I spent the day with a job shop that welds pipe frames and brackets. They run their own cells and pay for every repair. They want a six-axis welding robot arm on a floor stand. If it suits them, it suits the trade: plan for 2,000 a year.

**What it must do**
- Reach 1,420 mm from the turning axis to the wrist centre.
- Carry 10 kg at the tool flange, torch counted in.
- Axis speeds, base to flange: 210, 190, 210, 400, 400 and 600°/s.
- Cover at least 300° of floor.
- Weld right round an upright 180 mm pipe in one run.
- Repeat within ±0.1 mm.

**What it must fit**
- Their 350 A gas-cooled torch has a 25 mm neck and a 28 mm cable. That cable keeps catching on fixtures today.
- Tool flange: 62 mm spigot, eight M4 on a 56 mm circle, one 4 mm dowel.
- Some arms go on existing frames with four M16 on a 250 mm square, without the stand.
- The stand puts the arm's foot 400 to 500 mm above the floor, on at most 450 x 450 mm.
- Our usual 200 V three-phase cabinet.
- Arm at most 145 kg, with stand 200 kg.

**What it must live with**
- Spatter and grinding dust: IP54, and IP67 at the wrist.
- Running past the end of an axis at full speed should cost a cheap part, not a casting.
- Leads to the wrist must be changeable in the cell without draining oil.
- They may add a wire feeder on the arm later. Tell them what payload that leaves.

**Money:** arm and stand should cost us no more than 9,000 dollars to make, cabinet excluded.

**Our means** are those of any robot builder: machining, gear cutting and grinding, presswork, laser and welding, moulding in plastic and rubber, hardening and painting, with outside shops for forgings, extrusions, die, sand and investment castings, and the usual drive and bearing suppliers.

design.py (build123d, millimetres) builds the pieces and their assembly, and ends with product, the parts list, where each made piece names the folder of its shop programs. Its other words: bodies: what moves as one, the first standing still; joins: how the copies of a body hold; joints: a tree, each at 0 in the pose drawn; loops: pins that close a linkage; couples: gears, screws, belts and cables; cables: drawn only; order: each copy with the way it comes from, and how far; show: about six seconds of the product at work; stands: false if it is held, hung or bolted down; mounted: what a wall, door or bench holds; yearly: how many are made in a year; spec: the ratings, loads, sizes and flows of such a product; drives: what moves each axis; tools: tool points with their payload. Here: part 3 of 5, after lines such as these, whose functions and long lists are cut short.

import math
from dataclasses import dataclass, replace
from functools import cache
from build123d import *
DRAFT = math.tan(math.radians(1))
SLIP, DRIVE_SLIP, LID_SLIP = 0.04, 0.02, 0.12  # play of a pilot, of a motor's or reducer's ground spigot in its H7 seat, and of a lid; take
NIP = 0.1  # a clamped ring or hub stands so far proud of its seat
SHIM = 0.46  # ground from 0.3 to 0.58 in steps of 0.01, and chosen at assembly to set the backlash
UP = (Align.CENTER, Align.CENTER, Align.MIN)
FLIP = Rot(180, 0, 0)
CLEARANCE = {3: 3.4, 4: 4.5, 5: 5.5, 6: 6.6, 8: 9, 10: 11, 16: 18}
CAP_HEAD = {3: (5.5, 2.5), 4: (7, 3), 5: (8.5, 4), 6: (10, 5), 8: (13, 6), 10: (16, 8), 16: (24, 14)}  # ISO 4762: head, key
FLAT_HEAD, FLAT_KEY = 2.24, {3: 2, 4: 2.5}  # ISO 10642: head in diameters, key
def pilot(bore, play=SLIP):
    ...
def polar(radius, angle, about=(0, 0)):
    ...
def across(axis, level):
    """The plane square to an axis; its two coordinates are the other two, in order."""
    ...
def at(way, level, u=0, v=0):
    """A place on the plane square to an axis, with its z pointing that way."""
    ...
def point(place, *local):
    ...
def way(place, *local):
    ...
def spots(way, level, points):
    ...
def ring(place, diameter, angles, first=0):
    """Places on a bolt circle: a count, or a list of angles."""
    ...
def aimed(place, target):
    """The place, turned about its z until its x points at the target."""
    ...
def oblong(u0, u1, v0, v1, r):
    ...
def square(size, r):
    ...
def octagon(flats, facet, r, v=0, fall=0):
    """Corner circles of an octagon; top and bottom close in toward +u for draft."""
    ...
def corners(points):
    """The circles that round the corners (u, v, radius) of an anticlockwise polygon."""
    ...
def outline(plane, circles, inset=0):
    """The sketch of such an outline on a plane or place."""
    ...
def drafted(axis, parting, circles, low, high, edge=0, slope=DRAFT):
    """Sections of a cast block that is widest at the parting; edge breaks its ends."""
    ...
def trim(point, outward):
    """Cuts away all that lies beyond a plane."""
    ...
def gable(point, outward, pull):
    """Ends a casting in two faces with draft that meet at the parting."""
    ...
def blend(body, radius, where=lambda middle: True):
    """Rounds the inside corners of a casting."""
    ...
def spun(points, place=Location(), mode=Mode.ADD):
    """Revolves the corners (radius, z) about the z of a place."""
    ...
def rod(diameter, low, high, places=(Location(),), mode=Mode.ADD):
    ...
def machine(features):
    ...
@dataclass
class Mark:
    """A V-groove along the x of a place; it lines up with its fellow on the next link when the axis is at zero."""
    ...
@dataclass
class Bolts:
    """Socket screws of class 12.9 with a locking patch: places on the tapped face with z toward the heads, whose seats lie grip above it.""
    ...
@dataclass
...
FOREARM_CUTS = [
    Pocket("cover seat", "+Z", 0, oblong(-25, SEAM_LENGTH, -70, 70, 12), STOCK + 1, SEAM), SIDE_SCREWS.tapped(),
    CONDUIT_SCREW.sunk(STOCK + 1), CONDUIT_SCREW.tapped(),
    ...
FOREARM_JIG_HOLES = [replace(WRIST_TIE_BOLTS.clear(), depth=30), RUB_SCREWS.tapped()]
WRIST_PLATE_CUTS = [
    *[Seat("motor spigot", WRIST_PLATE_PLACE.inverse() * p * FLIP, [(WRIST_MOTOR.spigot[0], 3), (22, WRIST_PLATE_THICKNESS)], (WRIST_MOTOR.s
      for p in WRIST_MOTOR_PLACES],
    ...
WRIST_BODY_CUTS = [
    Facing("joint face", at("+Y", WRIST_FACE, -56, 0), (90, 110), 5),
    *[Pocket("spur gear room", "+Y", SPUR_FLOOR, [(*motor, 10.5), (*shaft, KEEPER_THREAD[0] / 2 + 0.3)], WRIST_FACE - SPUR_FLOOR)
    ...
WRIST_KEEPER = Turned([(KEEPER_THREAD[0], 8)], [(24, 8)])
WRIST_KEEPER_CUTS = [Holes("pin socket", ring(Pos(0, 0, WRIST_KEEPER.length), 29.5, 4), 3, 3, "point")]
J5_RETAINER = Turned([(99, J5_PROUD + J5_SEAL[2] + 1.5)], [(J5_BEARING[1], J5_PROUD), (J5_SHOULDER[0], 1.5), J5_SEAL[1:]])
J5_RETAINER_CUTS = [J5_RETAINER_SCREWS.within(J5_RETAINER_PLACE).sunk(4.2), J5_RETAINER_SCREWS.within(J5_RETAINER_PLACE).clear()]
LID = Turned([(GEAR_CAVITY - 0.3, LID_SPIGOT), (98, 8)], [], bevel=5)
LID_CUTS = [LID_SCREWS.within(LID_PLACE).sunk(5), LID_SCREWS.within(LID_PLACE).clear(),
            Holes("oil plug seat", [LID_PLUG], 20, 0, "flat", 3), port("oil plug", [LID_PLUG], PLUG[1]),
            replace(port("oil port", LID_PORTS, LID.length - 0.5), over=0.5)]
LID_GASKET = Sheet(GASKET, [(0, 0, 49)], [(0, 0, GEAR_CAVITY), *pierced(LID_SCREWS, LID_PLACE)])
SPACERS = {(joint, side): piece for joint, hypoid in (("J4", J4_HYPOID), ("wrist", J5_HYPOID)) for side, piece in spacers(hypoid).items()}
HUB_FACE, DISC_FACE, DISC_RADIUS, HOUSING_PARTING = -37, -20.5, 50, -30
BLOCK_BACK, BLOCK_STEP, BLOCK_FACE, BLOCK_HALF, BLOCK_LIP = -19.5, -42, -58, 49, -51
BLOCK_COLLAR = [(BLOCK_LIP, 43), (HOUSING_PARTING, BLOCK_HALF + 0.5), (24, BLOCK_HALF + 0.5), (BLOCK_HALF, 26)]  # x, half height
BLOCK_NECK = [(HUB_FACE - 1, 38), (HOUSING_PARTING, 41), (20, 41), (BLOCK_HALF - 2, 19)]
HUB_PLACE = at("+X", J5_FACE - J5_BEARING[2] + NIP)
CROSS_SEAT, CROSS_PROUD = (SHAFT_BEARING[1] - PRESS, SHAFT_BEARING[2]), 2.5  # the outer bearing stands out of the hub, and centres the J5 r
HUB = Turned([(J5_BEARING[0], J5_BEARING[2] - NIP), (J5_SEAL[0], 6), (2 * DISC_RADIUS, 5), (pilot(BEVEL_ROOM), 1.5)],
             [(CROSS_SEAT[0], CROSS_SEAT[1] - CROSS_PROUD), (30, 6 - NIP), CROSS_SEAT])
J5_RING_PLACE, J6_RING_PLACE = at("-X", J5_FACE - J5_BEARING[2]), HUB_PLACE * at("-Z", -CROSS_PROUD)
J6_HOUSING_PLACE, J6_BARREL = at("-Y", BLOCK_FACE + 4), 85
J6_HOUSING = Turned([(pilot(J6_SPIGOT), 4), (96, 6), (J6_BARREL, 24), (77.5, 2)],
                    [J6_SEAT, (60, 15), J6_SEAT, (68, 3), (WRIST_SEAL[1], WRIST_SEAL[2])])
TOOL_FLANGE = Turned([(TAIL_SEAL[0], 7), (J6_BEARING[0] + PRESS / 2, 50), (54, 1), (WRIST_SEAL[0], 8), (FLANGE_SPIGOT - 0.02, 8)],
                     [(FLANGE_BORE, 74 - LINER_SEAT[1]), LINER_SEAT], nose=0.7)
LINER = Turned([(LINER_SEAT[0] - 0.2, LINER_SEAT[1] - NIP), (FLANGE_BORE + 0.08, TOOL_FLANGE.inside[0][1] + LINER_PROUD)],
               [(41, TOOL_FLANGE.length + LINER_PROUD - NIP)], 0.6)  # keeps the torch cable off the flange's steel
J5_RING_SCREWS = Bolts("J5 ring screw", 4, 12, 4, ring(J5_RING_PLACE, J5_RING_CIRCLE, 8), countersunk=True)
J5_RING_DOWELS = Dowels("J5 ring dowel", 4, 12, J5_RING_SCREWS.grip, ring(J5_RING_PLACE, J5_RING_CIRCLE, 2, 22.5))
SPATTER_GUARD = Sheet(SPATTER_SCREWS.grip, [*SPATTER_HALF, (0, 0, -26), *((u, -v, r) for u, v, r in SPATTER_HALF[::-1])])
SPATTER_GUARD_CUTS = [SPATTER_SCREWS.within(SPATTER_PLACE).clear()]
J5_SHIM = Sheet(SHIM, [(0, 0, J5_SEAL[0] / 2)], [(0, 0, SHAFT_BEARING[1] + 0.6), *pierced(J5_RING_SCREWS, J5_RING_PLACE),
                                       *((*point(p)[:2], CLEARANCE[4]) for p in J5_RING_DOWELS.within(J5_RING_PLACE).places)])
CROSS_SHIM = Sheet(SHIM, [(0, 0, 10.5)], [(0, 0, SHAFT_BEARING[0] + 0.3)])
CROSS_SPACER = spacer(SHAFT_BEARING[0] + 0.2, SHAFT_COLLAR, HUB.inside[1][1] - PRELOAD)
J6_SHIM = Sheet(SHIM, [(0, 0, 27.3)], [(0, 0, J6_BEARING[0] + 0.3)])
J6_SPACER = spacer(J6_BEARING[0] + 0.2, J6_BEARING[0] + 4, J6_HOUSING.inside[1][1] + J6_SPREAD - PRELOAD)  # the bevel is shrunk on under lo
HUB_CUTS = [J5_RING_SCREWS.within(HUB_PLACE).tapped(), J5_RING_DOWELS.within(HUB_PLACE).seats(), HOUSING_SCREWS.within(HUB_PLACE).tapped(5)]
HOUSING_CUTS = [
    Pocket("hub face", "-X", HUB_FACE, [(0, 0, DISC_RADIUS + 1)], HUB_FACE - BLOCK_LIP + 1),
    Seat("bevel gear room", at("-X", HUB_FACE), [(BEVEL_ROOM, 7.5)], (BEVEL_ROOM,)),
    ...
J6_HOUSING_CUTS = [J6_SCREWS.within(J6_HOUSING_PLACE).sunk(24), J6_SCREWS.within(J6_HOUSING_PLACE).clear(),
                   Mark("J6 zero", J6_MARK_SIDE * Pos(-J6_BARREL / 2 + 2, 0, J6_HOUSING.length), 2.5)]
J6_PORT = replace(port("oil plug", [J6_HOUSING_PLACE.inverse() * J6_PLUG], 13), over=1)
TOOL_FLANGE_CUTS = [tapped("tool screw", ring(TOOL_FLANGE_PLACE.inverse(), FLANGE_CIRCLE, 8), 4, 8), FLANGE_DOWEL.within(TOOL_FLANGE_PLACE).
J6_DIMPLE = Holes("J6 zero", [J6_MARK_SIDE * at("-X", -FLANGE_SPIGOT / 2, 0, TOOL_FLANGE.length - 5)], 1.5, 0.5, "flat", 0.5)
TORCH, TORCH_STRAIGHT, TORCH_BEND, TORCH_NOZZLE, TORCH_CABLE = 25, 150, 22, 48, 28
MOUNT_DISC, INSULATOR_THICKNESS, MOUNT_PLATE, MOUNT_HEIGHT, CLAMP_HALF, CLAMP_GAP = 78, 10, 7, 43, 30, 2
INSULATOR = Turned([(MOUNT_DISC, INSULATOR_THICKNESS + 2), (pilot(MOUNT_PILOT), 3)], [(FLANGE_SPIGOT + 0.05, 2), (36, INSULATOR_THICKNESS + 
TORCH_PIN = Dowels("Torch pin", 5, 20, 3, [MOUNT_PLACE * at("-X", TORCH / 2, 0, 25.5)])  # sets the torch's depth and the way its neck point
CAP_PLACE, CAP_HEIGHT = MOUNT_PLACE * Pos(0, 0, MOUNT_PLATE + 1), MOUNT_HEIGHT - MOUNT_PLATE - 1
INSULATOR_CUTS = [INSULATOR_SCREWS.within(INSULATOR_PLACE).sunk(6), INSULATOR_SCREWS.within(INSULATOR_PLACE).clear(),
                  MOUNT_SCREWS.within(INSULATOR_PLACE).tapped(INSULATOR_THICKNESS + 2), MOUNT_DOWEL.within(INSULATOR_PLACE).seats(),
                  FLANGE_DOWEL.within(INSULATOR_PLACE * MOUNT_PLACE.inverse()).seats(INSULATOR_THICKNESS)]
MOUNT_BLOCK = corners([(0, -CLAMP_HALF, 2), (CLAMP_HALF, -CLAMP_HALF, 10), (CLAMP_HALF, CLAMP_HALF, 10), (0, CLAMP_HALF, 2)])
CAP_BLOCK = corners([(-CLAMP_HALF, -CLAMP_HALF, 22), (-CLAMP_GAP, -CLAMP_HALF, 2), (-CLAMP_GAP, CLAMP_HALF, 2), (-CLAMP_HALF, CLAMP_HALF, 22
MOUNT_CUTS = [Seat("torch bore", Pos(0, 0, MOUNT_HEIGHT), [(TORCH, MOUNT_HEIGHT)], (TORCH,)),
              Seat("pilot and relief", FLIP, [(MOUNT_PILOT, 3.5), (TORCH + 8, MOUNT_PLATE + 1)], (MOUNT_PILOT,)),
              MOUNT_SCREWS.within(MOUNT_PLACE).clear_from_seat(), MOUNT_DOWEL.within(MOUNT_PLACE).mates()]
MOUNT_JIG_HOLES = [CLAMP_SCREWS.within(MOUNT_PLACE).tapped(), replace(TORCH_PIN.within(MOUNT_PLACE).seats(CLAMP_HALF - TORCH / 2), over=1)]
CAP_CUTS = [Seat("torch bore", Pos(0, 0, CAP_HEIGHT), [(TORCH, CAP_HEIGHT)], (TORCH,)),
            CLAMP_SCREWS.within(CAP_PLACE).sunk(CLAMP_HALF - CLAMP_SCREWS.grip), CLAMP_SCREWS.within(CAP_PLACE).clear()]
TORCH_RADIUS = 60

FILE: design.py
@cache
def turret_body():
    with BuildPart() as pad:
        extrude(outline(across("Z", DECK - 10), TURRET_PAD), 30)
        gable((TURRET_PARTING, 0, J1_MOTOR_SEAT + 4.5), (0, 0, 1), (1, 0, 0))
    with BuildPart() as apron:
        loft(drafted("X", TURRET_PARTING, TURRET_APRON, TURRET_PARTING, 76, 2), ruled=True)
        loft(drafted("X", TURRET_PARTING, TURRET_WEB, TURRET_PARTING, J2_MOTOR_SEAT + STOCK), ruled=True)
        trim(CHIN.position, Plane(CHIN).z_dir)
    with BuildPart() as body:
        extrude(outline(across("Z", J1_TOP - 10), TURRET_DECK), 60)
        gable((TURRET_PARTING, 0, DECK), (0, 0, 1), (1, 0, 0))
        gable((TURRET_PARTING, 0, J1_TOP - 5), (0, 0, -1), (1, 0, 0))
        add(pad.part)
        loft(drafted("X", TURRET_PARTING, TURRET_WALL, J2_SEAT - STOCK, J2_MOTOR_SEAT + STOCK), ruled=True)
        loft(drafted("X", TURRET_PARTING, TURRET_HEEL, TURRET_PARTING, 14, 3), ruled=True)
        add(apron.part)
        eye = EYEBOLT_PLACE.position
        loft(drafted("X", TURRET_PARTING, oblong(eye.Y - 14, eye.Y + 14, eye.Z - 32, eye.Z + 2, 3), J2_SEAT + 0.5, eye.X + 13), ruled=True)
        loft(drafted("X", TURRET_PARTING, STOP_PIN_BOSS, TURRET_PARTING - 8, 32, 3), ruled=True)
        loft(drafted("X", TURRET_PARTING, J2_MARK_PAD, J2_SEAT - 2, TURRET_PARTING + 2), ruled=True)
        loft(drafted("X", SIDE_PAD_FACE - 14, SIDE_PAD, SIDE_PAD_FACE - 14, SIDE_PAD_FACE), ruled=True)
        blend(body, WALL_FILLET, lambda middle: abs(middle.X - J2_MOTOR_SEAT - STOCK) < 0.1 and middle.Z > DECK)
    return body.part


@cache
def turret_room():
    with BuildPart() as room:
        spun([(0, J1_TOP - 8), (80, J1_TOP - 8), (79, GEAR_ROOF - STOCK), (25, GEAR_ROOF - STOCK), (24, DECK + 2), (0, DECK + 2)])
        spun([(0, -30), (53, -30), (51, 0), (53, 20), (0, 20)], at("+X", TURRET_PARTING, *J2))
    return room.part


def make_turret():
    with BuildPart() as piece:
        add(turret_body())
        add(turret_room(), mode=Mode.SUBTRACT)
        machine(TURRET_CUTS + SIDE_HOLES)
    return piece.part


@cache
def upper_arm_body():
    with BuildPart() as body:
        extrude(outline(across("X", ARM_OUTER - 5), ARM_SIDE), 70, dir=(1, 0, 0))
        loft(drafted("Y", 0, ARM_FRONT, -90, 90), ruled=True, mode=Mode.INTERSECT)
        rim = outline(Plane.YZ, ARM_SIDE).outer_wire()
        fillet([e for e in body.edges() if abs((e % 0.5).X) < 0.5 and rim.distance_to((0, (e @ 0.5).Y, (e @ 0.5).Z)) < 0.01], 4)
        for place, reducer, _, _ in ARM_JOINTS:
            r, root, face = reducer.diameter / 2, place.position.X - ARM_INNER + 4, -PILOT_DEPTH - STOCK
            with BuildPart():
                spun([(0, face - 1), (r - 8, face - 1), (r - 5, root), (0, root)], place)
                gable(point(place, 0, 0, face - 0.5), (1, 0, 0), (0, 1, 0))
        with BuildPart():
            z, r, face = STOP_BOSS
            spun([(0, ARM_INNER - 4), (r + 2, ARM_INNER - 4), (r - 2, face + 1), (0, face + 1)], at("+X", 0, 0, z))
            gable((face, 0, 0), (1, 0, 0), (0, 1, 0))
        for stop, axis, side in ((J2_STOP, 0, 1), (J3_STOP, UPPER_ARM, -1)):
            with BuildPart():  # a lug whose flanks point at the axis, to meet the buffers squarely
                z, tip = axis + side * stop.radius, stop.seat.position.X - LUG_GAP
                loft(drafted("Y", 0, oblong(ARM_INNER - 6, tip, z - LUG_DEPTH / 2, z + LUG_DEPTH / 2, 3), -25, 25), ruled=True)
                for flank in (1, -1):
                    trim((0, 0, axis), (0, flank, -side * math.tan(math.radians(LUG_ANGLE / 2))))
        with BuildPart():
            face, inner, outer, splay = LUG_BUTTRESS
            loft(drafted("Y", 0, oblong(ARM_INNER - 5, face, inner, outer, 3), -45, 45), ruled=True)
            for flank in (1, -1):
                trim((face, 2 * flank, 0), (math.tan(math.radians(splay)), flank, -math.tan(math.radians(LUG_ANGLE / 2))))
        blend(body, 4, lambda middle: middle.Z > UPPER_ARM / 2)
    return body.part


@cache
def upper_arm_room():
    with BuildPart() as room:
        loft([outline(across("Z", z), section, inset) for z, section, inset in ARM_HOLLOW], ruled=True)
        crown, foot, wall = CORE_BEAD
        for place in spots("+X", ARM_INNER, [(0, z) for z in CORE_HOLES]):
            spun([(0, -wall), (crown, -wall), (foot, 0), (0, 0)], place, Mode.SUBTRACT)
            rod(CORE_HOLE - 4, -wall - 2, 2, [place])
        for place, _, bolts, recess in ARM_JOINTS:
            floor, top = bolts.grip + STOCK, place.position.X - ARM_OUTER + 2
            spun([(0, floor), (recess / 2 - 2, floor), (recess / 2, floor + 2), (recess / 2, top), (0, top)], place)
        for place in ARM_CLAMPS:
            spun([(0, -CLAMP_BOSS), (8, -CLAMP_BOSS), (14, 0), (0, 0)], place, Mode.SUBTRACT)
    return room.part


def make_upper_arm():
    with BuildPart() as piece:
        add(upper_arm_body())
        add(upper_arm_room(), mode=Mode.SUBTRACT)
        machine(UPPER_ARM_CUTS)
    return piece.part


@cache
def elbow_casing_body():
    def block(circles, low, high, edge):
        loft(drafted("X", ELBOW_PARTING, circles, low, high, edge), ruled=True)

    nose = HEAD_NOSE - 4
    with BuildPart() as body:
        loft([outline(across("Y", y), octagon(flats, HEAD_FACET, 5, ELBOW_UP, 1))
              for y, flats in ((HEAD_BACK + 6, HEAD), (HEAD_WAIST, HEAD), (HEAD_FRONT - 6, nose))], ruled=True)
        gable((ELBOW_PARTING, HEAD_BACK + 4.5, 0), (0, 1, 0), (1, 0, 0))
        gable((ELBOW_PARTING, HEAD_FRONT - 4.5, 0), (0, -1, 0), (1, 0, 0))
        block(ELBOW_NECK, J3_SEAT - STOCK, J3_MOTOR_SEAT + STOCK, 0)
        for y, z in ELBOW_EARS:
            block([(y, z, 8), (0.85 * y, 0.85 * z, 12)], ELBOW_PARTING - 14, J3_MOTOR_SEAT + 2, 0)
        for lump in (TOP_PAD, GEAR_CASE, PINION_COLUMN, OIL_SUMP, FEEDER_BOSS, VENT_BOSS):
            block(*lump)
        spun([(0, -10), (14, -10), (12, 2), (0, 2)], OIL_PLUG)
    return body.part


@cache
def elbow_casing_room():
    with BuildPart() as room:
        spun([(0, 8), (67, 8), (67, -51), (57, -51), (57, -67), (44, -67), (44, -114), (0, -114)], REAR_GASKET_PLACE)
        spun([(0, -40), (52, -40), (51, -14), (37, -14), (36, 0), (37, 8), (0, 8)], at("+X", ELBOW_PARTING))
    return room.part


def make_elbow_casing():
    with BuildPart() as piece:
        add(elbow_casing_body())
        add(elbow_casing_room(), mode=Mode.SUBTRACT)
        machine(ELBOW_CUTS)
    return piece.part


@cache
def forearm_body():
    with BuildPart() as body:
        extrude(outline(across("Y", FOREARM_ROOT + 10), FOREARM_SECTION), FOREARM_ROOT - FOREARM_END + 20, dir=(0, -1, 0))
        gable((0, FOREARM_ROOT + 3.5, 0), (0, 1, 0), (0, 0, 1))
        gable((0, FOREARM_END - 3.5, 0), (0, -1, 0), (0, 0, 1))
        opening = oblong(FOREARM_INNER + 0.5, 80, FOREARM_END - 30, FOREARM_MOUTH - 1, 6)
        loft(drafted("Z", 0, opening, -60, 60, slope=-DRAFT), ruled=True, mode=Mode.SUBTRACT)
        seat = drafted("Y", 0, oblong(-30, SEAM_LENGTH - 2, STOCK, 80, 2), -60, 60, slope=-DRAFT)
        loft([SEAM * section for section in seat], ruled=True, mode=Mode.SUBTRACT)
        loft([outline(across("X", x), oblong(-258, -234, -13, 13, 5), inset) for x, inset in ((51, 0), (54, 2))])  # zero mark pad
        gable((53.8, 0, 0), (1, 0, 0), (0, 0, 1))
    return body.part

@cache
def forearm_room():
    def run(circles, back, front, inset=0):
        extrude(outline(across("Y", back), circles, inset), back - front, dir=(0, -1, 0))

    with BuildPart() as room:
        run(TUNNEL, FOREARM_ROOT - ROOT_WALL, BULKHEAD[0])
        run(TUNNEL, BULKHEAD[1], FOREARM_END - 6)
        run([(0, 0, 12.5)], BULKHEAD[0] + 1, BULKHEAD[1] - 1)
        run(CABLE_BAY, BAY_BACK, BAY_WIDENS, 1.1)
        run(CABLE_BAY, BAY_WIDENS, BAY_STEP)
        run(MOTOR_BAY, BAY_STEP + 1, FOREARM_END + 6.8, 0.2)
        run(MOTOR_BAY, BAY_STEP + 1, FOREARM_END - 6, 2)
        extrude(outline(across("X", -34), LEAD_WINDOW), 20, dir=(1, 0, 0))
        rod(ROOT_PILOT - 11, -ROOT_WALL - 1, 6, [ROOT_PLACE])
    return room.part


def make_forearm():
    with BuildPart() as piece:
        add(forearm_body())
        add(forearm_room(), mode=Mode.SUBTRACT)
        machine(FOREARM_CUTS + FOREARM_JIG_HOLES)
    return piece.part


def side_cover_wedge(circles, wall):
    """The wedge that fills the forearm's flank, or with a wall the room in it."""
    def facet(point, outward):
        plane = Plane(SIDE_COVER_PLACE.inverse() * Plane(point, z_dir=outward).offset(-wall).location)
        trim(plane.origin, plane.z_dir)

    with BuildPart(mode=Mode.PRIVATE) as wedge:
        loft([outline(across("Z", -2 - wall), circles), outline(across("Z", 50), circles, 2)], ruled=True)
        facet((FOREARM_OUTER - 2, 0, 0), (-1, 0, 0))
        facet((SEAM_X - 6, FOREARM_ROOT - 4, 0), (-1, 1, 0))
        for side in (1, -1):
            facet((FOREARM_OUTER - 2, -390, side * 28), (-1, 0.04, side * 0.62))
    return wedge.part


@cache
def forearm_cover_body():
    with BuildPart() as body:
        add(side_cover_wedge(SIDE_COVER_RIM, 0))
        add(side_cover_wedge(SIDE_COVER_ROOM, 4), mode=Mode.SUBTRACT)
    return body.part


def make_forearm_cover():
    with BuildPart() as piece:
        add(forearm_cover_body())
        machine(SIDE_COVER_CUTS)
    return piece.part


@cache
def wrist_body_body():
    with BuildPart() as body:
        loft([outline(across("X", x), [(*J5, r), (WRIST_FACE + 10, 4 - h, 4), (WRIST_FACE + 10, h - 4, 4)]) for x, r, h in WRIST_NECK], ruled=True)
        loft([outline(across("X", x), oblong(front, WRIST_FACE + 12, -49.7, 49.7, 3), (x - WRIST_PARTING) * DRAFT) for x, front in WRIST_FLANGE], ruled=True)
        gable((WRIST_PARTING, WRIST_FACE + 3.5, 0), (0, 1, 0), (1, 0, 0))
        spun([(0, -16), (49.5, -16), (49.1, STOCK), (0, STOCK)], J5_RETAINER_PLACE)
        blend(body, 4, lambda middle: middle.Y < J5[0] + 60)
        spun([(0, -25), (36, -25), (31, 0), (32.5, 30), (0, 30)], at("+X", WRIST_PARTING, *J5), Mode.SUBTRACT)
    return body.part


def make_wrist_body():
    with BuildPart() as piece:
        add(wrist_body_body())
        machine(WRIST_BODY_CUTS)
    return piece.part


@cache
def wrist_housing_body():
    def block(back, front, rows):
        loft([outline(across("X", x), oblong(front, back, -half, half, 3.5), abs(x - HOUSING_PARTING) * DRAFT) for x, half in rows], ruled=True)

    with BuildPart() as body:
        r = DISC_RADIUS
        spun([(0, HUB_FACE - 2), (r - 0.2, HUB_FACE - 2), (r, HOUSING_PARTING), (r - 0.2, DISC_FACE - 2), (r - 2, DISC_FACE), (0, DISC_FACE)], at("+X", 0))
        block(BLOCK_STEP, BLOCK_FACE - 3.5, BLOCK_COLLAR)
        block(BLOCK_BACK, BLOCK_STEP - 5, BLOCK_NECK)
        for side in (1, -1):  # ribs that guide the torch cable
            loft([outline(across("X", DISC_FACE - 1), [(BLOCK_BACK - 4, side * 31, 5), (24, side * 31, 5)]),
                  outline(across("X", -10), [(BLOCK_BACK - 4, side * 31, 3), (-12, side * 31, 3)])], ruled=True)
    return body.part


def make_wrist_housing():
    with BuildPart() as piece:
        add(wrist_housing_body())
        machine(HOUSING_CUTS)
    return piece.part


# ================================================================ moulded covers
@cache
def shoulder_cover_body(wall=0):
    end = Plane((COVER_END, 0, 0), z_dir=(*polar(1, COVER_SLANT), 0)).offset(-wall)
    cheek = Plane((*COVER_CHEEK[:2], 0), z_dir=(*polar(1, COVER_CHEEK[2]), 0)).offset(-wall)
    with BuildPart(mode=Mode.PRIVATE) as body:
        with BuildPart(mode=Mode.PRIVATE) as box:
            with BuildSketch() as rim:
                Polygon(*COVER_CORNERS, align=None)
                if wall:
                    offset(amount=-wall / math.cos(math.radians(COVER_DRAFT)), kind=Kind.INTERSECTION)
                fillet(rim.vertices().sort_by_distance((*COVER_CORNERS[-1], 0))[0], 6 + wall)
            extrude(amount=220, taper=COVER_DRAFT)
        add(across("X", COVER_RIM) * box.part)
        for face in (end, cheek):
            trim(face.origin, face.z_dir)
        fillet([e for e in body.edges() if e.center().X > COVER_RIM + 1], COVER_ROUND - wall)
    return body.part


@cache
def shoulder_cover_openings():
    """The open underside, and the notch round the eyebolt."""
    hem = corners([(-158, 270, 8), (200, 270, 8), (200, COVER_HEM, 8), (-50, COVER_HEM, 30), (-158, 296, 8)])
    eye = EYEBOLT_PLACE.position
    with BuildPart(mode=Mode.PRIVATE) as openings:
        loft(drafted("X", COVER_RIM - 1, hem, COVER_RIM - 1, 200), ruled=True)
        extrude(outline(across("Z", eye.Z - 12), corners([(eye.X - 10, eye.Y - 24, 2), (eye.X + 16, eye.Y - 20, 6), (eye.X + 16, eye.Y + 20, 6), (eye.X - 10, eye.Y + 24, 2)])), 20)
    return openings.part


def make_shoulder_cover():
    with BuildPart() as piece:
        add(shoulder_cover_body())
        add(shoulder_cover_body(COVER_WALL), mode=Mode.SUBTRACT)
        add(shoulder_cover_openings(), mode=Mode.SUBTRACT)
        machine([CHIN_SCREWS.clear(), CROWN_SCREW.clear()])
    return piece.part


@cache
def elbow_cover_body(wall=0):
    slope, inset = math.tan(math.radians(HOOD_DRAFT)), wall / math.cos(math.radians(HOOD_DRAFT))

    def section(x, more):
        r, front, corner = HOOD_RADIUS - more, HOOD_FRONT + more, 7 - wall
        return outline(across("X", x), [(0, 0, r), (front + corner, r - corner, corner), (front + corner, corner - r, corner)])

    shoulder = HOOD_END - HOOD_BEVEL - 0.4 * wall
    taper = inset + (shoulder - J3_MOTOR_SEAT) * slope
    with BuildPart(mode=Mode.PRIVATE) as body:
        loft([section(J3_MOTOR_SEAT, inset), section(shoulder, taper), section(HOOD_END - wall, taper + HOOD_END - wall - shoulder)], ruled=True)
        fillet([e for e in body.edges() if abs((e % 0.5).X) < 0.01 and (e @ 0.5).X > 0], 4 - wall)
        if not wall:
            for y, z in ELBOW_EARS:
                loft(drafted("X", J3_MOTOR_SEAT, [(y, z, 7), (0.8 * y, 0.8 * z, 10)], J3_MOTOR_SEAT, J3_MOTOR_SEAT + ELBOW_COVER_SCREWS.grip), ruled=True)
    return body.part


@cache
def elbow_cover_openings():
    x, y = HOOD_NOTCH
    with BuildPart(mode=Mode.PRIVATE) as notch:
        extrude(outline(across("Z", -70), corners([(-40, -100, 3), (x, -100, 3), (x, y, 4), (-40, y + 6, 3)])), 140)
    return notch.part


def make_elbow_cover():
    with BuildPart() as piece:
        add(elbow_cover_body())
        add(elbow_cover_body(HOOD_WALL), mode=Mode.SUBTRACT)
        add(elbow_cover_openings(), mode=Mode.SUBTRACT)
        machine([ELBOW_COVER_SCREWS.clear(), HOOD_SCREW.clear()])
    return piece.part


# ================================================================ sheet and plate
def sheet_piece(sheet, cuts=()):
    with BuildPart() as piece:
        sheet.form()
        machine(cuts)
    return piece.part


def make_pedestal_column():
    with BuildPart() as piece:
        with BuildSketch():
            RectangleRounded(COLUMN, COLUMN, COLUMN_RADIUS)
            offset(amount=-COLUMN_WALL, mode=Mode.SUBTRACT)
        extrude(amount=COLUMN_LENGTH)
    return piece.part


def make_conduit():
    outside, wall = CONDUIT
    with BuildPart() as piece:
        with BuildSketch():
            Circle(outside / 2)
            Circle(outside / 2 - wall, mode=Mode.SUBTRACT)
        extrude(amount=CONDUIT_LENGTH)
        machine(CONDUIT_CUTS)
    return piece.part


def make_pedestal_top():
    return sheet_piece(PEDESTAL_TOP, PEDESTAL_TOP_CUTS)


def make_pedestal_foot():
    return sheet_piece(PEDESTAL_FOOT)


def make_j1_stop():
    return sheet_piece(J1_STOP, J1_STOP_CUTS)


def make_j2_stop():
    return sheet_piece(J2_STOP.block, J2_STOP.block_cuts)


def make_j3_stop():
    return sheet_piece(J3_STOP.block, J3_STOP.block_cuts)


def make_j4_shim():
    return sheet_piece(J4_SHIM)


def make_j5_shim():
    return sheet_piece(J5_SHIM)


def make_j6_shim():
    return sheet_piece(J6_SHIM)


def make_nose_plate():
    return sheet_piece(NOSE_PLATE, NOSE_PLATE_CUTS)


def make_cross_shim():
    return sheet_piece(CROSS_SHIM)


def make_connector_panel():
    return sheet_piece(PANEL, PANEL_CUTS)


def make_cover_stay():
    return sheet_piece(STAY, STAY_CUTS)


def make_motor_guard():
    return sheet_piece(GUARD, GUARD_CUTS)


def make_harness_holder():
    return sheet_piece(HOLDER)


def make_harness_guide():
    return sheet_piece(GUIDE)


def make_coupling_bracket():
    return sheet_piece(BRACKET)


def make_rear_lid():
    return sheet_piece(REAR_LID, REAR_LID_CUTS)


def make_rear_gasket():
    return sheet_piece(REAR_GASKET)


def make_forearm_gasket():
    return sheet_piece(SIDE_GASKET)


def make_wrist_gasket():
    return sheet_piece(LID_GASKET)


def make_rub_strip():
    return sheet_piece(RUB_STRIP, RUB_STRIP_CUTS)


def make_j4_retainer():
    return sheet_piece(J4_RETAINER, J4_RETAINER_CUTS)


def make_j4_keeper():
    return sheet_piece(J4_KEEPER, J4_KEEPER_CUTS)


def make_spatter_guard():
    return sheet_piece(SPATTER_GUARD, SPATTER_GUARD_CUTS)


def make_lifting_arm():
    return sheet_piece(LIFTING_ARM, LIFTING_ARM_CUTS)


def make_junction_plate():
    return sheet_piece(JUNCTION_PLATE, JUNCTION_PLATE_CUTS)


# ================================================================ milled pieces
def make_j4_motor_plate():
    with BuildPart() as piece:
        extrude(outline(Plane.XY, J4_PLATE), J4_PLATE_THICKNESS)
        machine(J4_PLATE_CUTS)
    return piece.part


def make_wrist_motor_plate():
    with BuildPart() as piece:
        extrude(outline(Plane.XY, WRIST_PLATE), WRIST_PLATE_THICKNESS)
        machine(WRIST_PLATE_CUTS)
    return piece.part


def make_torch_mount():
    with BuildPart() as piece:
        rod(MOUNT_DISC, 0, MOUNT_PLATE)
        extrude(outline(Plane.XY, MOUNT_BLOCK), MOUNT_HEIGHT)
        machine(MOUNT_CUTS + MOUNT_JIG_HOLES)
    return piece.part


def make_clamp_cap():
    with BuildPart() as piece:
        extrude(outline(Plane.XY, CAP_BLOCK), CAP_HEIGHT)
        machine(CAP_CUTS)
    return piece.part


# ================================================================ turned pieces and gears
def turned_piece(turned, cuts=(), o_ring_groove=None):
    with BuildPart() as piece:
        turned.revolve()
        if o_ring_groove:
            root, start, width = o_ring_groove
            spun([(root / 2, start), (root, start), (root, start + width), (root / 2, start + width)], mode=Mode.SUBTRACT)
        machine(cuts)
    return piece.part


def make_cable_pipe():
    return turned_piece(PIPE, PIPE_CUTS, PIPE_GROOVE)


def make_clamp_riser():
    return turned_piece(RISER)


def make_j4_spindle():
    return turned_piece(SPINDLE, SPINDLE_CUTS, SPINDLE_GROOVE)


def make_lead_bush():
    with BuildPart() as piece:
        LEAD_BUSH.revolve()
        with BuildSketch(Plane.XZ):
            with BuildLine():
                (throat, low), (mouth, high) = BELL
                RadiusArc((throat, low), (mouth, high), BELL_RADIUS)
                Polyline((mouth, high), (0, high), (0, low), (throat, low))
            make_face()
        revolve(axis=Axis.Z, mode=Mode.SUBTRACT)
        machine(LEAD_BUSH_CUTS)
    return piece.part


def make_wrist_keeper():
    return turned_piece(WRIST_KEEPER, WRIST_KEEPER_CUTS)


def make_cross_spacer():
    return turned_piece(CROSS_SPACER)


def make_j5_hub():
    return turned_piece(HUB, HUB_CUTS)

def make_j5_retainer():
    return turned_piece(J5_RETAINER, J5_RETAINER_CUTS)


def make_wrist_lid():
    return turned_piece(LID, LID_CUTS)


def make_j6_housing():
    return turned_piece(J6_HOUSING, [*J6_HOUSING_CUTS, J6_PORT])


def make_insulator():
    return turned_piece(INSULATOR, INSULATOR_CUTS)


def make_j4_inner_spacer():
    return turned_piece(SPACERS["J4", "inner"])


def make_j4_outer_spacer():
    return turned_piece(SPACERS["J4", "outer"])


def make_wrist_inner_spacer():
    return turned_piece(SPACERS["wrist", "inner"])


def make_wrist_outer_spacer():
    return turned_piece(SPACERS["wrist", "outer"])


def make_j2_buffer():
    return turned_piece(J2_STOP.buffer, J2_STOP.buffer_cuts)


def make_j3_buffer():
    return turned_piece(J3_STOP.buffer, J3_STOP.buffer_cuts)


def make_j6_spacer():
    return turned_piece(J6_SPACER)


def make_tool_flange():
    return turned_piece(TOOL_FLANGE, [*TOOL_FLANGE_CUTS, J6_DIMPLE])


def make_flange_liner():
    return turned_piece(LINER)


def key(shaft, low, high, mode=Mode.ADD):
    """A parallel key toward +x, or the keyway for it in a hub."""
    width, proud, deep = KEYS[shaft]
    size = (shaft / 2 + proud, width - 0.02) if mode == Mode.ADD else (shaft / 2 + deep, width)
    with Locations((0, 0, low)):
        Box(*size, high - low, align=(Align.MIN, Align.CENTER, Align.MIN), mode=mode)


def gear_piece(gear, cuts=()):
    with BuildPart() as piece:
        extrude(gear.section(), gear.width, dir=(0, 0, 1))
        if gear.hub:
            rod(gear.hub[0], gear.width, gear.blank.length)
        spun([(0, 0), *gear.blank.line(gear.blank.inside, -1), (0, gear.blank.length)], mode=Mode.SUBTRACT)
        if gear.bore in KEYS:
            key(gear.bore, 0, gear.blank.length, Mode.SUBTRACT)
        machine(cuts)
    return piece.part


def make_j1_centre_gear():
    return gear_piece(J1_GEAR, J1_GEAR_CUTS)


def make_j1_pinion():
    return gear_piece(J1_PINION)


def make_j4_wheel():
    return gear_piece(J4_WHEEL)


def make_j4_pinion():
    return gear_piece(J4_PINION)


def make_wrist_wheel():
    return gear_piece(WRIST_WHEEL)


def make_wrist_pinion():
    return gear_piece(WRIST_PINION)


# ================================================================ bought parts
def hexagon(flats, low, high, mode=Mode.ADD):
    with BuildSketch(Plane.XY.offset(low), mode=Mode.PRIVATE) as sketch:
        RegularPolygon(flats / 2, 6, major_radius=False)
    extrude(sketch.sketch, high - low, mode=mode)


@cache
def make_ring(bore, outside, height):
    with BuildPart() as piece:
        spun([(bore / 2, 0), (outside / 2, 0), (outside / 2, height), (bore / 2, height)])
    return piece.part


@cache
def make_screw(size, length):
    (head, flats), r, tip = CAP_HEAD[size], size / 2, min(0.12 * size, 0.6)
    with BuildPart() as piece:
        spun([(0, -length), (r - tip, -length), (r, tip - length), (r, 0), (head / 2, 0), (head / 2, 0.9 * size), (head / 2 - 0.1 * size, size), (0, size)])
        hexagon(flats, 0.45 * size, size, Mode.SUBTRACT)
    return piece.part


@cache
def make_flat_screw(size, length):
    r, head, tip = size / 2, FLAT_HEAD * size / 2, 0.1 * size
    with BuildPart() as piece:
        spun([(0, -length), (r - tip, -length), (r, tip - length), (r, r - head), (head, 0), (0, 0)])
        hexagon(FLAT_KEY[size], -0.4 * size, 0, Mode.SUBTRACT)
    return piece.part


@cache
def make_nut(size, flats, height):
    with BuildPart() as piece:
        hexagon(flats, 0, height)
        rod(size, 0, height, mode=Mode.SUBTRACT)
    return piece.part


@cache
def make_plug():
    thread, length, collar, height = PLUG
    with BuildPart() as piece:
        rod(thread, -length, 0)
        rod(collar, 0, height)
        hexagon(5, -2, height, Mode.SUBTRACT)
    return piece.part


@cache
def make_dowel(diameter, length):
    return turned_piece(Turned([(diameter, length)], [], diameter / 10))


@cache
def make_core_cap():
    """It stops on the floor of its counterbore, and is pulled out by its knob."""
    return turned_piece(Turned([(CORE_HOLE + 0.5, 3), (5, 1.5), (8, 1.5)], []))


@cache
def make_taper_plug():
    with BuildPart() as piece:
        rod(PLUG[0], -PLUG[1], 0)
        hexagon(5, -4, 0, Mode.SUBTRACT)
    return piece.part


@cache
def make_earth_lug():
    thickness, length = EARTH_LUG
    with BuildPart() as piece:
        extrude(outline(Plane.XY, [(0, 0, 4), (7, 0, 1.5)]), thickness)
        rod(EARTH_LEAD + 1.4, 6, length, [at("+X", 0, 0, EARTH_WAY[1])])
        rod(CLEARANCE[4], 0, thickness, mode=Mode.SUBTRACT)
    return piece.part


@cache
def make_eyebolt():
    size, length = EYEBOLT_THREAD
    with BuildPart() as piece:
        spun([(0, -length), (size / 2, -length), (size / 2, 0), (12.5, 0), (12.5, 4), (7, 8), (0, 8)])
        with Locations(Pos(0, 0, 23) * Rot(90, 0, 0)):
            Torus(17.5, 5)
    return piece.part


@cache
def make_o_ring(bore, cord=CORD):
    with BuildPart() as piece:
        Torus((bore + cord) / 2, cord / 2)
    return piece.part


def groove(bore, place):
    o_ring_groove("O-ring", place, bore).cut()


def in_groove(sizes):
    return Pos(0, 0, sizes[1] + sizes[2] / 2)


IN_GROOVE = Pos(0, 0, -GROOVE[1] / 2)


@cache
def make_lip_seal(bore, outside, width):
    """As fitted: free, its rim is 0.25 larger and its lip 1 smaller."""
    a, b = bore / 2, outside / 2
    skin = width / 4
    with BuildPart() as piece:
        spun([(a + 0.5, 0), (b, 0), (b, width), (b - skin, width), (b - skin, skin), (a + 0.5 + skin, skin), (a + skin, 0.9 * width), (a, 0.9 * width), (a, 0.6 * width)])
    return piece.part


def make_inner_ring(bore, outside, width):
    return make_ring(bore, bore + 0.35 * (outside - bore), width)


@cache
def make_pinion_inner_ring():
    """Its chamfer clears the fillet at the pinion's shoulder."""
    with BuildPart() as piece:
        add(make_inner_ring(*SHAFT_BEARING))
        chamfer(piece.edges().filter_by(GeomType.CIRCLE).group_by(SortBy.RADIUS)[0], SHAFT_FILLET)
    return piece.part


def make_outer_ring(bore, outside, width):
    return make_ring(bore + 0.35 * (outside - bore) + 0.06, outside, width)


def motor_prism(motor, low, high, flats):
    extrude(outline(across("Z", low), octagon(flats, 0.38 * flats, flats / 25)), high - low, dir=(0, 0, 1))


def motor_sockets(motor, rows):
    """Round sockets for the leads' plugs: one key for power and two for the encoder."""
    for row in rows:
        place, root = motor.sockets()[row], -motor.socket / 2 - 1
        rod(motor.socket, root, 0, [place])
        rod(motor.socket / 5, root, 0, ring(place, motor.socket, ([90], [50, 130])[row]))


@cache
def make_stator(frame):
    motor = MOTORS[frame]
    length, journal = motor.lengths[0], motor.shaft[0] + 4
    with BuildPart() as piece:
        extrude(outline(Plane.XY, square(motor.frame, motor.frame / 10)), motor.flange, dir=(0, 0, -1))
        motor_prism(motor, -length, -motor.flange, motor.frame - 1)
        rod(pilot(motor.spigot[0], DRIVE_SLIP), 0, motor.spigot[1])
        rod(journal + 0.06, -length, motor.spigot[1], mode=Mode.SUBTRACT)
        rod(motor.frame / 2 + 1, 8 - length, -motor.flange - 4, mode=Mode.SUBTRACT)
        rod(CLEARANCE[motor.bolt], -motor.flange, 0, ring(Pos(), motor.bolt_circle, 4, 45), Mode.SUBTRACT)
        groove(motor.o_ring, Pos())
        motor_sockets(motor, range(motor.on_stator))
    return piece.part


@cache
def make_rotor(frame):
    motor = MOTORS[frame]
    (stator, brake, _), (diameter, shoulder, end, thread) = motor.lengths, motor.shaft
    with BuildPart() as piece:
        rod(diameter + 4, -stator - brake - 8, shoulder)
        rod(motor.frame / 2, 8.05 - stator, -motor.flange - 4.05)  # magnets
        rod(0.6 * motor.frame, -stator - 5, -stator - 1)  # brake disc
        rod(0.4 * motor.frame, -stator - brake - 8, -stator - brake - 6)  # code disc
        rod(diameter, shoulder, end)
        key(diameter, shoulder + 2, end - 2)
        rod(thread, end - 15, end, mode=Mode.SUBTRACT)
    return piece.part


@cache
def make_brake(frame):
    motor = MOTORS[frame]
    stator, brake, _ = motor.lengths
    with BuildPart() as piece:
        motor_prism(motor, -stator - brake, -stator, motor.frame - 3)
        rod(motor.shaft[0] + 5, -stator - brake, -stator, mode=Mode.SUBTRACT)
        rod(0.6 * motor.frame + 2, -stator - 5.2, -stator, mode=Mode.SUBTRACT)
    return piece.part


@cache
def make_encoder(frame):
    motor = MOTORS[frame]
    seat, end = -sum(motor.lengths[:2]), -sum(motor.lengths)
    with BuildPart() as piece:
        motor_prism(motor, end, seat, motor.cap)
        chamfer(piece.faces().sort_by(Axis.Z)[0].edges(), motor.frame / 40)
        rod(0.6 * motor.frame, end + 4, seat, mode=Mode.SUBTRACT)
        motor_sockets(motor, range(motor.on_stator, 2))
    return piece.part


MOTORS = {motor.frame: motor for motor in (MAIN_MOTOR, J3_MOTOR, J4_MOTOR, WRIST_MOTOR)}


def make_j1_carrier():
    top = J1_TOP + 2 - J1_SEAT
    with BuildPart() as piece:
        Turned([(pilot(J1_PILOT, DRIVE_SLIP), 4), (J1_CARRIER, top - 4)], [(PIPE_SEAL[0] + 1, 25), (J1_BORE + 8, 10), (J1_BORE, top - 35)]).revolve()
        groove(J1_O_RINGS[0], FLIP)
        machine([J1_CARRIER_BOLTS.within(J1_PLACE).sunk(15), J1_CARRIER_BOLTS.within(J1_PLACE).clear(), J1_CARRIER_DOWEL.within(J1_PLACE).seats()])
        rod(GREASE_WAY.diameter, 0, top, [J1_PLACE.inverse() * GREASE_WAY.place], Mode.SUBTRACT)  # the grease's way through the cycloid discs
    return piece.part


def case_mark(diameter, low, high, side=Location()):
    """The zero line along a reducer's case, which its dowel ties to its casting."""
    return Mark("zero", side * at("+X", diameter / 2, 0, low) * Rot(0, 0, 90), high - low)


def make_j1_case():
    top = J1_TOP - J1_SEAT
    with BuildPart() as piece:
        rod(J1_RING, BASE_TOP + 2 - J1_SEAT, top)
        rod(pilot(J1_SPIGOT[0], DRIVE_SLIP), top, top + J1_SPIGOT[1])
        rod(J1_CARRIER + 0.06, 0, top + J1_SPIGOT[1], mode=Mode.SUBTRACT)
        groove(J1_O_RINGS[1], Pos(0, 0, top + J1_SPIGOT[1]))
        machine([J1_CASE_BOLTS.within(J1_PLACE).tapped(), J1_CASE_DOWEL.within(J1_PLACE).seats(), case_mark(J1_RING, 0, 16)])
    return piece.part


def make_j1_input():
    low = J1_SEAT + 25.05 - J1_GEAR_LEVEL
    with BuildPart() as piece:
        rod(J1_BORE - 0.06, low, -10)
        rod(J1_BORE + 7.94, low, low + 9.9)  # its bearing in the carrier
        rod(96, -10, 0)
        rod(pilot(J1_GEAR.bore), 0, 8)
        rod(PIPE_SEAL[0] + 2, low, 8, mode=Mode.SUBTRACT)
        machine([J1_GEAR_SCREWS.within(J1_GEAR_PLACE).tapped(10)])
    return piece.part


def make_reducer_case(reducer, place, bolts, dowel, side):
    bolts = bolts.within(place)
    spigot, deep = reducer.spigot
    with BuildPart() as piece:
        Turned([(reducer.diameter, bolts.grip), (reducer.diameter - 8, reducer.length - bolts.grip)], []).revolve()
        rod(pilot(spigot, DRIVE_SLIP), -deep, 0)
        rod(pilot(reducer.output[0]) + 0.06, -deep, reducer.length, mode=Mode.SUBTRACT)
        groove(reducer.o_rings[0], at("-Z", -deep))
        machine([bolts.sunk(reducer.length), bolts.clear(), dowel.within(place).seats(),
                 case_mark(reducer.diameter, -1, bolts.grip + 1, side), case_mark(reducer.diameter - 8, bolts.grip + 3, reducer.length + 1, side)])
    return piece.part


def make_reducer_carrier(reducer, place, bolts, dowel):
    (diameter, top), low = reducer.output, 1 - reducer.spigot[1]
    with BuildPart() as piece:
        rod(pilot(diameter), low - top, 0)
        rod(reducer.bore, low - top, 0, mode=Mode.SUBTRACT)
        groove(reducer.o_rings[1], Pos())
        machine([bolts.within(place).tapped(), dowel.within(place).seats()])
    return piece.part


INPUT_GEAR_REACH = 31  # beyond the motor's shaft


def make_input_gear(reducer, motor):
    diameter, shoulder, end, thread = motor.shaft
    with BuildPart() as piece:
        rod(reducer.bore - 3, shoulder, end + 12)
        extrude(Pos(0, 0, end + 12) * Spur(reducer.bore / 28, 16, 0, 0).section(), INPUT_GEAR_REACH - 12, dir=(0, 0, 1))
        rod(diameter, shoulder, end, mode=Mode.SUBTRACT)
        key(diameter, shoulder, end, Mode.SUBTRACT)
        rod(CLEARANCE[thread], end, end + INPUT_GEAR_REACH, mode=Mode.SUBTRACT)
    return piece.part


NUT_LENGTH = 7  # of the thread on a hypoid pinion's tail


def make_hypoid_pinion(hypoid, ring_place):
    """The ring's place, seen from the pinion, sets where the spiral tooth starts."""
    toe, middle, heel = (hypoid.reach - along for along in hypoid.mesh)
    (journal, _, _), tail, seat, lead = hypoid.bearing, hypoid.wheel.bore, hypoid.wheel.blank.length, hypoid.lead
    back = way(ring_place.inverse(), 0, 0, -1)
    turned = hypoid.ratio * (math.degrees(math.atan2(back[1], back[0])) - 90)
    neck, pitch = heel - 0.3 * hypoid.head, (hypoid.head - hypoid.depth) / 2
    begin = neck + abs(lead) / 2
    start = aimed(Pos(0, 0, begin), Pos(way(ring_place, 0, 0, -1))) * Rot(0, 0, turned + 360 * (begin - middle) / lead)
    with BuildPart() as piece:
        rod(journal, 3 * NIP, hypoid.span)
        collar = hypoid.span + hypoid.collar
        spun([(0, hypoid.span), (SHAFT_COLLAR / 2, hypoid.span), (SHAFT_COLLAR / 2, collar), (hypoid.head / 2, collar + 3), (hypoid.head / 2, neck), (0, neck)])
        fillet(piece.edges().filter_by_position(Axis.Z, hypoid.span - NIP, hypoid.span + NIP).sort_by(SortBy.LENGTH)[0], SHAFT_FILLET)
        rod(tail, -seat - NUT_LENGTH, 3 * NIP)
        key(tail, 1 - seat, -1)
        rod(2 * pitch - 1.25 * hypoid.depth, neck, toe - 0.5)
        section = Face(Wire.make_polygon([(pitch + up, 0, along) for along, up in hypoid.tooth(-0.7, 0.5)]))
        sweep(start * section, start * Edge.make_helix(abs(lead), toe - 0.5 - neck - abs(lead), pitch, lefthand=lead < 0), is_frenet=True)
    return piece.part


def hypoid_teeth(hypoid, face):
    """The toothed rim of a hypoid ring, up to its face. Each gap is the cutter's arc through the path of the pinion's tooth."""
    inner, outer = hypoid.ring
    spun([(inner / 2, face - 4), (outer / 2, face - 4), (outer / 2, face), (inner / 2, face)])
    path = [Vector(hypoid.offset, along).rotate(Axis.Z, 360 * (along - hypoid.mesh[1]) / (hypoid.ratio * hypoid.lead)) for along in hypoid.mesh]
    centre = Edge.make_three_point_arc(*path).arc_center
    toe, heel = path[0] - centre, path[2] - centre
    angle = 1.6 * toe.get_angle(heel)
    cutter = aimed(Pos(centre), Pos(centre + toe + heel)) * Rot(0, 0, -angle / 2)
    section = Face(Wire.make_polygon([(toe.length + along, 0, face - hypoid.depth / 2 - up) for along, up in hypoid.tooth(-0.6, 0.62, hypoid.play)]))
    gap = revolve(cutter * section, Axis.Z.located(cutter), angle, mode=Mode.PRIVATE)
    with PolarLocations(0, hypoid.ratio):
        add(gap, mode=Mode.SUBTRACT)


def make_j4_ring():
    face, web = J4_SHAFT_AT[1] - J4_HYPOID.height - HEAD_WAIST, ROOT_BOLTS.grip + FOREARM_ROOT - HEAD_WAIST
    with BuildPart() as piece:
        rod(92, SHIM, web)
        spun([(J4_HYPOID.ring[0] / 2, 7), (J4_HYPOID.ring[1] / 2, 7), (J4_HYPOID.ring[1] / 2, face - 4), (J4_HYPOID.ring[0] / 2, face - 4)])
        hypoid_teeth(J4_HYPOID, face)
        rod(PIPE_SEAL[0] + SLIP, 0, web, mode=Mode.SUBTRACT)
        rod(HEAD_HOLE, 0, web, ring(Pos(), ROOT_CIRCLE, KEEP_ANGLES), Mode.SUBTRACT)
        machine([ROOT_BOLTS.within(J4_RING_PLACE).clear()])
    return piece.part


def make_j5_ring():
    face = J5_RING_PLACE.position.X - J5_SHAFT_X - J5_HYPOID.height
    outer, web, bore, land = J5_HYPOID.ring[1] / 2, J5_RING_SCREWS.grip, (SHAFT_BEARING[1] + DRIVE_SLIP) / 2, J5_SEAL[0] / 2
    relief, step = J5_SHOULDER[0] / 2 - 0.5, J5_SHOULDER[1] + 0.5
    with BuildPart() as piece:
        spun([(bore, SHIM), (land, SHIM), (land, 1), (relief, 1), (relief, step), (outer, step), (outer, web), (bore - 2, web), (bore - 2, step), (bore, step)])
        hypoid_teeth(J5_HYPOID, face)
        machine([J5_RING_SCREWS.within(J5_RING_PLACE).clear(), J5_RING_DOWELS.within(J5_RING_PLACE).mates(web)])
    return piece.part


J6_RING_FACE = J6_RING_PLACE.position.X - J6_SHAFT_X - J6_HYPOID.height
J6_RING_HUB = J6_RING_FACE + 4
CROSS_TIP = J6_RING_HUB - J6_RING_PLACE.position.X - 0.5


def spline(low, high, play=0.0, mode=Mode.ADD):
    """ISO 14 spline 6 x 11 x 14."""
    with BuildSketch(Plane.XY.offset(low), mode=Mode.PRIVATE) as sketch:
        with PolarLocations(0, 3):
            Rectangle(15, 3 + play)
        Circle(7 + play, mode=Mode.INTERSECT)
        Circle(5.5 + play)
    extrude(sketch.sketch, high - low, mode=mode)


def make_j6_ring():
    with BuildPart() as piece:
        rod(21, SHIM, J6_RING_HUB)
        rod(J6_HYPOID.ring[1], 2, J6_RING_FACE - 2)
        hypoid_teeth(J6_HYPOID, J6_RING_FACE)
        spline(0, J6_RING_HUB, 0.02, Mode.SUBTRACT)
    return piece.part


def bevel_teeth(teeth, mate):
    """The toothed cone of a straight bevel gear, with its apex at the origin."""
    m, cone = BEVEL_MODULE, math.atan2(teeth, mate)
    reach = m * math.hypot(teeth, mate) / 2

    def spot(along, up):
        return along * math.sin(cone) + up * math.cos(cone), along * math.cos(cone) - up * math.sin(cone)

    def star(z):
        flank = [(-1.25 * m, -1), (m, -1), (m, 1), (-1.25 * m, 1)]
        return Face(Wire.make_polygon([
            (*polar(z * r / h, k * 360 / teeth + side * math.degrees((0.72 * m - up * math.tan(math.radians(20))) / r)), z)
            for k in range(teeth) for up, side in flank for r, h in [spot(reach, up)]]))

    near = reach - BEVEL_FACE
    loft([star(spot(near, 2 * m)[1]), star(spot(reach, -3 * m)[1])], ruled=True)
    toe, heel = spot(near, -1.3 * m), spot(reach, -1.7 * m)
    spun([(0, toe[1]), toe, spot(near, 1.2 * m), spot(reach, 1.2 * m), heel, (0, heel[1])], mode=Mode.INTERSECT)


def make_cross_bevel():
    back, end = -HUB_PLACE.position.X - HUB.length, -J6_RING_PLACE.position.X
    with BuildPart() as piece:
        bevel_teeth(*BEVEL_TEETH)
        rod(21, back - 2, back - SHIM)
        rod(SHAFT_BEARING[0], back - SHIM, end + SHIM / 4)
        spline(end, CROSS_TIP)
        rod(5, CROSS_TIP - 9, CROSS_TIP, mode=Mode.SUBTRACT)
    return piece.part


def make_flange_bevel():
    end = -J6_HOUSING_PLACE.position.Y - SHIM
    with BuildPart() as piece:
        bevel_teeth(*BEVEL_TEETH[::-1])
        rod(58, 38, end - 1)
        rod(54, end - 1, end)
        rod(J6_BEARING[0] - 0.07, 0, end, mode=Mode.SUBTRACT)  # shrunk onto its ground seat; it slips at five times J6's peak torque
    return piece.part


def make_panel_unit(inside, outside):
    """A socket or battery box that is screwed over a window of the panel."""
    with BuildPart() as piece:
        extrude(outline(Plane.XY, oblong(-50, 50, -16, 16, 4)), SOCKET_SCREWS.grip)
        extrude(outline(across("Z", -inside), oblong(-34, 34, -10, 10, 3)), inside)
        extrude(outline(Plane.XY, oblong(-38, 38, -14, 14, 4)), outside)
        rod(CLEARANCE[4], 0, SOCKET_SCREWS.grip, SOCKET_SCREWS.within(PANEL_ROWS[0]).places[:2], Mode.SUBTRACT)
    return piece.part


def make_panel_socket():
    """36 poles for the motors' phases and brakes; earth is on the shell."""
    with BuildPart() as piece:
        add(make_panel_unit(SOCKET_DEPTH, 24))
        extrude(outline(across("Z", 8), oblong(-35, 35, -11, 11, 3)), 16, mode=Mode.SUBTRACT)
        rod(2.5, 8, 18, GridLocations(5, 6, 12, 3).local_locations)
        rod(4, 8, 22, [Pos(-34, 0)])  # key
    return piece.part


def make_encoder_socket():
    """Its mouth is smaller and keyed elsewhere, so that the power plug can't enter it."""
    with BuildPart() as piece:
        add(make_panel_unit(SOCKET_DEPTH, 18))
        extrude(outline(across("Z", 8), oblong(-26, 26, -8, 8, 3)), 10, mode=Mode.SUBTRACT)
        rod(1, 8, 14, GridLocations(3.2, 3.6, 14, 3).local_locations)
        rod(4, 8, 17, [Pos(u, 8) for u in (-18, 9)])  # keys
    return piece.part


def make_junction_box():
    with BuildPart() as piece:
        Box(*JUNCTION, align=UP)
        fillet(piece.edges().filter_by(Axis.Z), 1)
        machine([JUNCTION_SCREWS.within(JUNCTION_PLACE).clear()])
        for size, _, mouth in JUNCTION_SOCKETS.values():
            place = JUNCTION_PLACE.inverse() * mouth
            rod(size, -SOCKET_HEIGHT - 1, 0, [place])
            rod(size - 3, -SOCKET_THREAD, 0, [place], Mode.SUBTRACT)
            rod(2, -SOCKET_THREAD, 0, [place * Pos(size / 2 - 1.5, 0)])  # key
        for (name, row), sleeve in MOULDED_LEADS.items():
            rod(LEADS[name][row] + 3, -SLEEVE - 1, 0, [JUNCTION_PLACE.inverse() * sleeve])
    return piece.part

def make_harness_plug(size):
    with BuildPart() as piece:
        Turned([(size + 5, 16), (size + 1, PLUG_LENGTH + SOCKET_THREAD - 24), (size - 4, 8)], [], 1).revolve()
        rod(size, 0, SOCKET_THREAD, mode=Mode.SUBTRACT)
    return piece.part


def harness_plug(name):
    size, _, mouth = JUNCTION_SOCKETS[name]
    return mouth * Pos(0, 0, -SOCKET_THREAD) * make_harness_plug(size)


def make_guide_bush():
    (bore, hole, flange, height), (hold, length, play) = GUIDE_BUSH, GUIDE_BARB
    neck, barb, under = (hole - play) / 2, hole / 2 + hold, -HOLDER_THICKNESS - play
    with BuildPart() as piece:
        spun([(bore / 2, height), (bore / 2, under - length), (neck - hold, under - length), (barb, under - hold), (barb, under),
              (neck, under), (neck, 0), (flange / 2, 0), (flange / 2, height)])
        fillet(piece.edges().filter_by(GeomType.CIRCLE).group_by(SortBy.RADIUS)[0], 1)
    return piece.part


def make_grommet(sizes, leads):
    neck, collar, height = sizes
    with BuildPart() as piece:
        Turned([(collar, height), (neck + 0.4, HOLDER_THICKNESS), (collar, height)], []).revolve()
        for name, points in leads.items():
            for lead, spot in zip(LEADS[name], points):
                rod(lead, 0, 2 * height + HOLDER_THICKNESS, [Pos(*spot)], Mode.SUBTRACT)
    return piece.part


def make_lead_insert():
    with BuildPart() as piece:
        Turned([(ROOT_PILOT + 1.4, INSERT_THICKNESS)], [(CONDUIT[0] - 1, INSERT_THICKNESS)], 1).revolve()
        for (joint, row), spot in zip(WRIST_LEADS, LEAD_SPOTS):
            rod(LEADS[joint][row], 0, INSERT_THICKNESS, [Pos(*spot)], Mode.SUBTRACT)
    return piece.part


def make_lead_clamp():
    with BuildPart() as piece:
        extrude(outline(Plane.XY, oblong(-5, 5, -30, 27, 2)), LEAD_CLAMP_HEIGHT)
        for (joint, row), hole in zip(WRIST_LEADS, LEAD_CLAMP_HOLES):
            rod(LEADS[joint][row], -5, 5, [LEAD_CLAMP.inverse() * hole], Mode.SUBTRACT)
        machine([LEAD_CLAMP_SCREW.within(LEAD_CLAMP).clear()])
    return piece.part


@cache
def make_cable_clamp():
    with BuildPart() as piece:
        extrude(outline(Plane.XY, oblong(-CLAMP_END, CLAMP_END, -22, 22, 3)), CLAMP_HEIGHT)
        rod(CLEARANCE[6], 0, CLAMP_HEIGHT, CLAMP_EYES, Mode.SUBTRACT)
        for lead, side in zip(LEADS["trunk"], (-1, 1)):
            rod(lead, -CLAMP_END, CLAMP_END, [at("+X", 0, side * CLAMP_PITCH / 2, CLAMP_HEIGHT / 2)], Mode.SUBTRACT)
        rod(EARTH_LEAD, -CLAMP_END, CLAMP_END, [at("+X", 0, *EARTH_WAY)], Mode.SUBTRACT)
    return piece.part


def make_bulkhead(thread, collar, outside, inside):
    """A fitting whose thread goes through a sheet into a lock nut."""
    with BuildPart() as piece:
        Turned([(collar, 3), (collar - 3, outside - 3)], [], bevel=1.5).revolve()
        rod(thread, -inside, 0)
        rod(thread / 3, outside - 3, outside, mode=Mode.SUBTRACT)
    return piece.part


TORCH_TOP = INSULATOR_THICKNESS + 1  # the cable stays flexible right through the flange


def make_torch():
    with BuildPart() as piece:
        rod(TORCH, TORCH_TOP, TORCH_STRAIGHT)
        revolve(outline(across("Z", TORCH_STRAIGHT), [(0, 0, TORCH / 2 - 3)]), Axis((-TORCH_RADIUS, 0, TORCH_STRAIGHT), (0, -1, 0)), TORCH_BEND)
        machine([TORCH_PIN.mates()])
    return piece.part


def make_nozzle():
    end = TORCH_NOZZLE
    with BuildPart() as piece:
        spun([(0, 0), (11, 0), (11, end - 28), (8.5, end - 12), (7, end - 12), (7, end - 30), (3.5, end - 30), (3, end - 13), (0.6, end - 13), (0.6, end), (0, end)])
    return piece.part


# ================================================================ places of the drives
MOTOR_PLACES = {"J1": TURRET * J1_MOTOR_PLACE, "J2": TURRET * J2_MOTOR_PLACE, "J3": ELBOW * J3_MOTOR_PLACE,
                "J4": ELBOW * J4_MOTOR_PLACE, "J5": FOREARM * WRIST_MOTOR_PLACES[0], "J6": FOREARM * WRIST_MOTOR_PLACES[1]}
SHAFTS = {"J4": ELBOW * J4_SHAFT_PLACE, "J5": FOREARM * WRIST_SHAFT_PLACES[0], "J6": FOREARM * WRIST_SHAFT_PLACES[1]}
ROTORS = {**MOTOR_PLACES, **{joint: aimed(MOTOR_PLACES[joint], mate) for joint, mate in {"J1": TURRET, **SHAFTS}.items()}}
HYPOIDS = {"J4": J4_HYPOID, "J5": J5_HYPOID, "J6": J6_HYPOID}
PINION_ENDS = {joint: ROTORS[joint] * Pos(0, 0, motor.shaft[1] + gear.blank.inside[-1][1]) for joint, motor, gear in (
    ("J1", MAIN_MOTOR, J1_PINION), ("J4", J4_MOTOR, J4_PINION), ("J5", WRIST_MOTOR, WRIST_PINION), ("J6", WRIST_MOTOR, WRIST_PINION))}
RINGS = {"J4": FOREARM * J4_RING_PLACE, "J5": WRIST * J5_RING_PLACE, "J6": WRIST * J6_RING_PLACE}
SHAFT_BEARINGS = {joint: [SHAFTS[joint] * Pos(0, 0, z) for z in (hypoid.span - hypoid.bearing[2], 0)] for joint, hypoid in HYPOIDS.items()}
CROSS_BEARINGS = [WRIST * HUB_PLACE * Pos(0, 0, z) for z in (HUB.length - SHAFT_BEARING[2], -CROSS_PROUD)]
J6_BEARINGS = [WRIST * J6_HOUSING_PLACE * Pos(0, 0, z) for z in (22, 0)]
CROSS_END = WRIST * J6_RING_PLACE * Pos(0, 0, J6_RING_HUB)
WHEEL_PLACES = {joint: SHAFTS[joint] * Pos(0, 0, -hypoid.wheel.blank.length) for joint, hypoid in HYPOIDS.items()}
SPACER_PLACES = {joint: SHAFTS[joint] * Pos(0, 0, hypoid.bearing[2]) for joint, hypoid in HYPOIDS.items()}
WASHERS = {3: (3.2, 12, 2), 4: (4.3, 16, 2), 5: (5.3, 20, 3), 8: (8.4, 24, 3)}  # hardened, for shaft ends
CLAMP_PLACES = [TURRET * TURRET_CLAMP, *(ARM * place for place in ARM_CLAMPS)]
TOOL_SOCKET_PLACE, SENSOR_SOCKET_PLACE = (ELBOW * at("+X", GUARD_X + GUARD_THICKNESS, y, z) for y, z, _ in (TOOL_SOCKET, SENSOR_SOCKET))

HOLD_DOWN_BOLTS = Bolts("Hold-down bolt", 16, 60, FOOT_HEIGHT, spots("+Z", 0, BASE_BOLTS), washer=True)
J1_END_SCREW = Bolts("J1 pinion screw", 8, 16, WASHERS[8][2], [PINION_ENDS["J1"]])
J2_DRAW_BOLT = Bolts("J2 draw bolt", 8, 45, INPUT_GEAR_REACH, [ROTORS["J2"] * Pos(0, 0, MAIN_MOTOR.shaft[2])])
J3_DRAW_BOLT = Bolts("J3 draw bolt", 5, 45, INPUT_GEAR_REACH, [ROTORS["J3"] * Pos(0, 0, J3_MOTOR.shaft[2])])
J4_END_SCREW = Bolts("J4 pinion screw", 4, 12, WASHERS[4][2], [PINION_ENDS["J4"]])
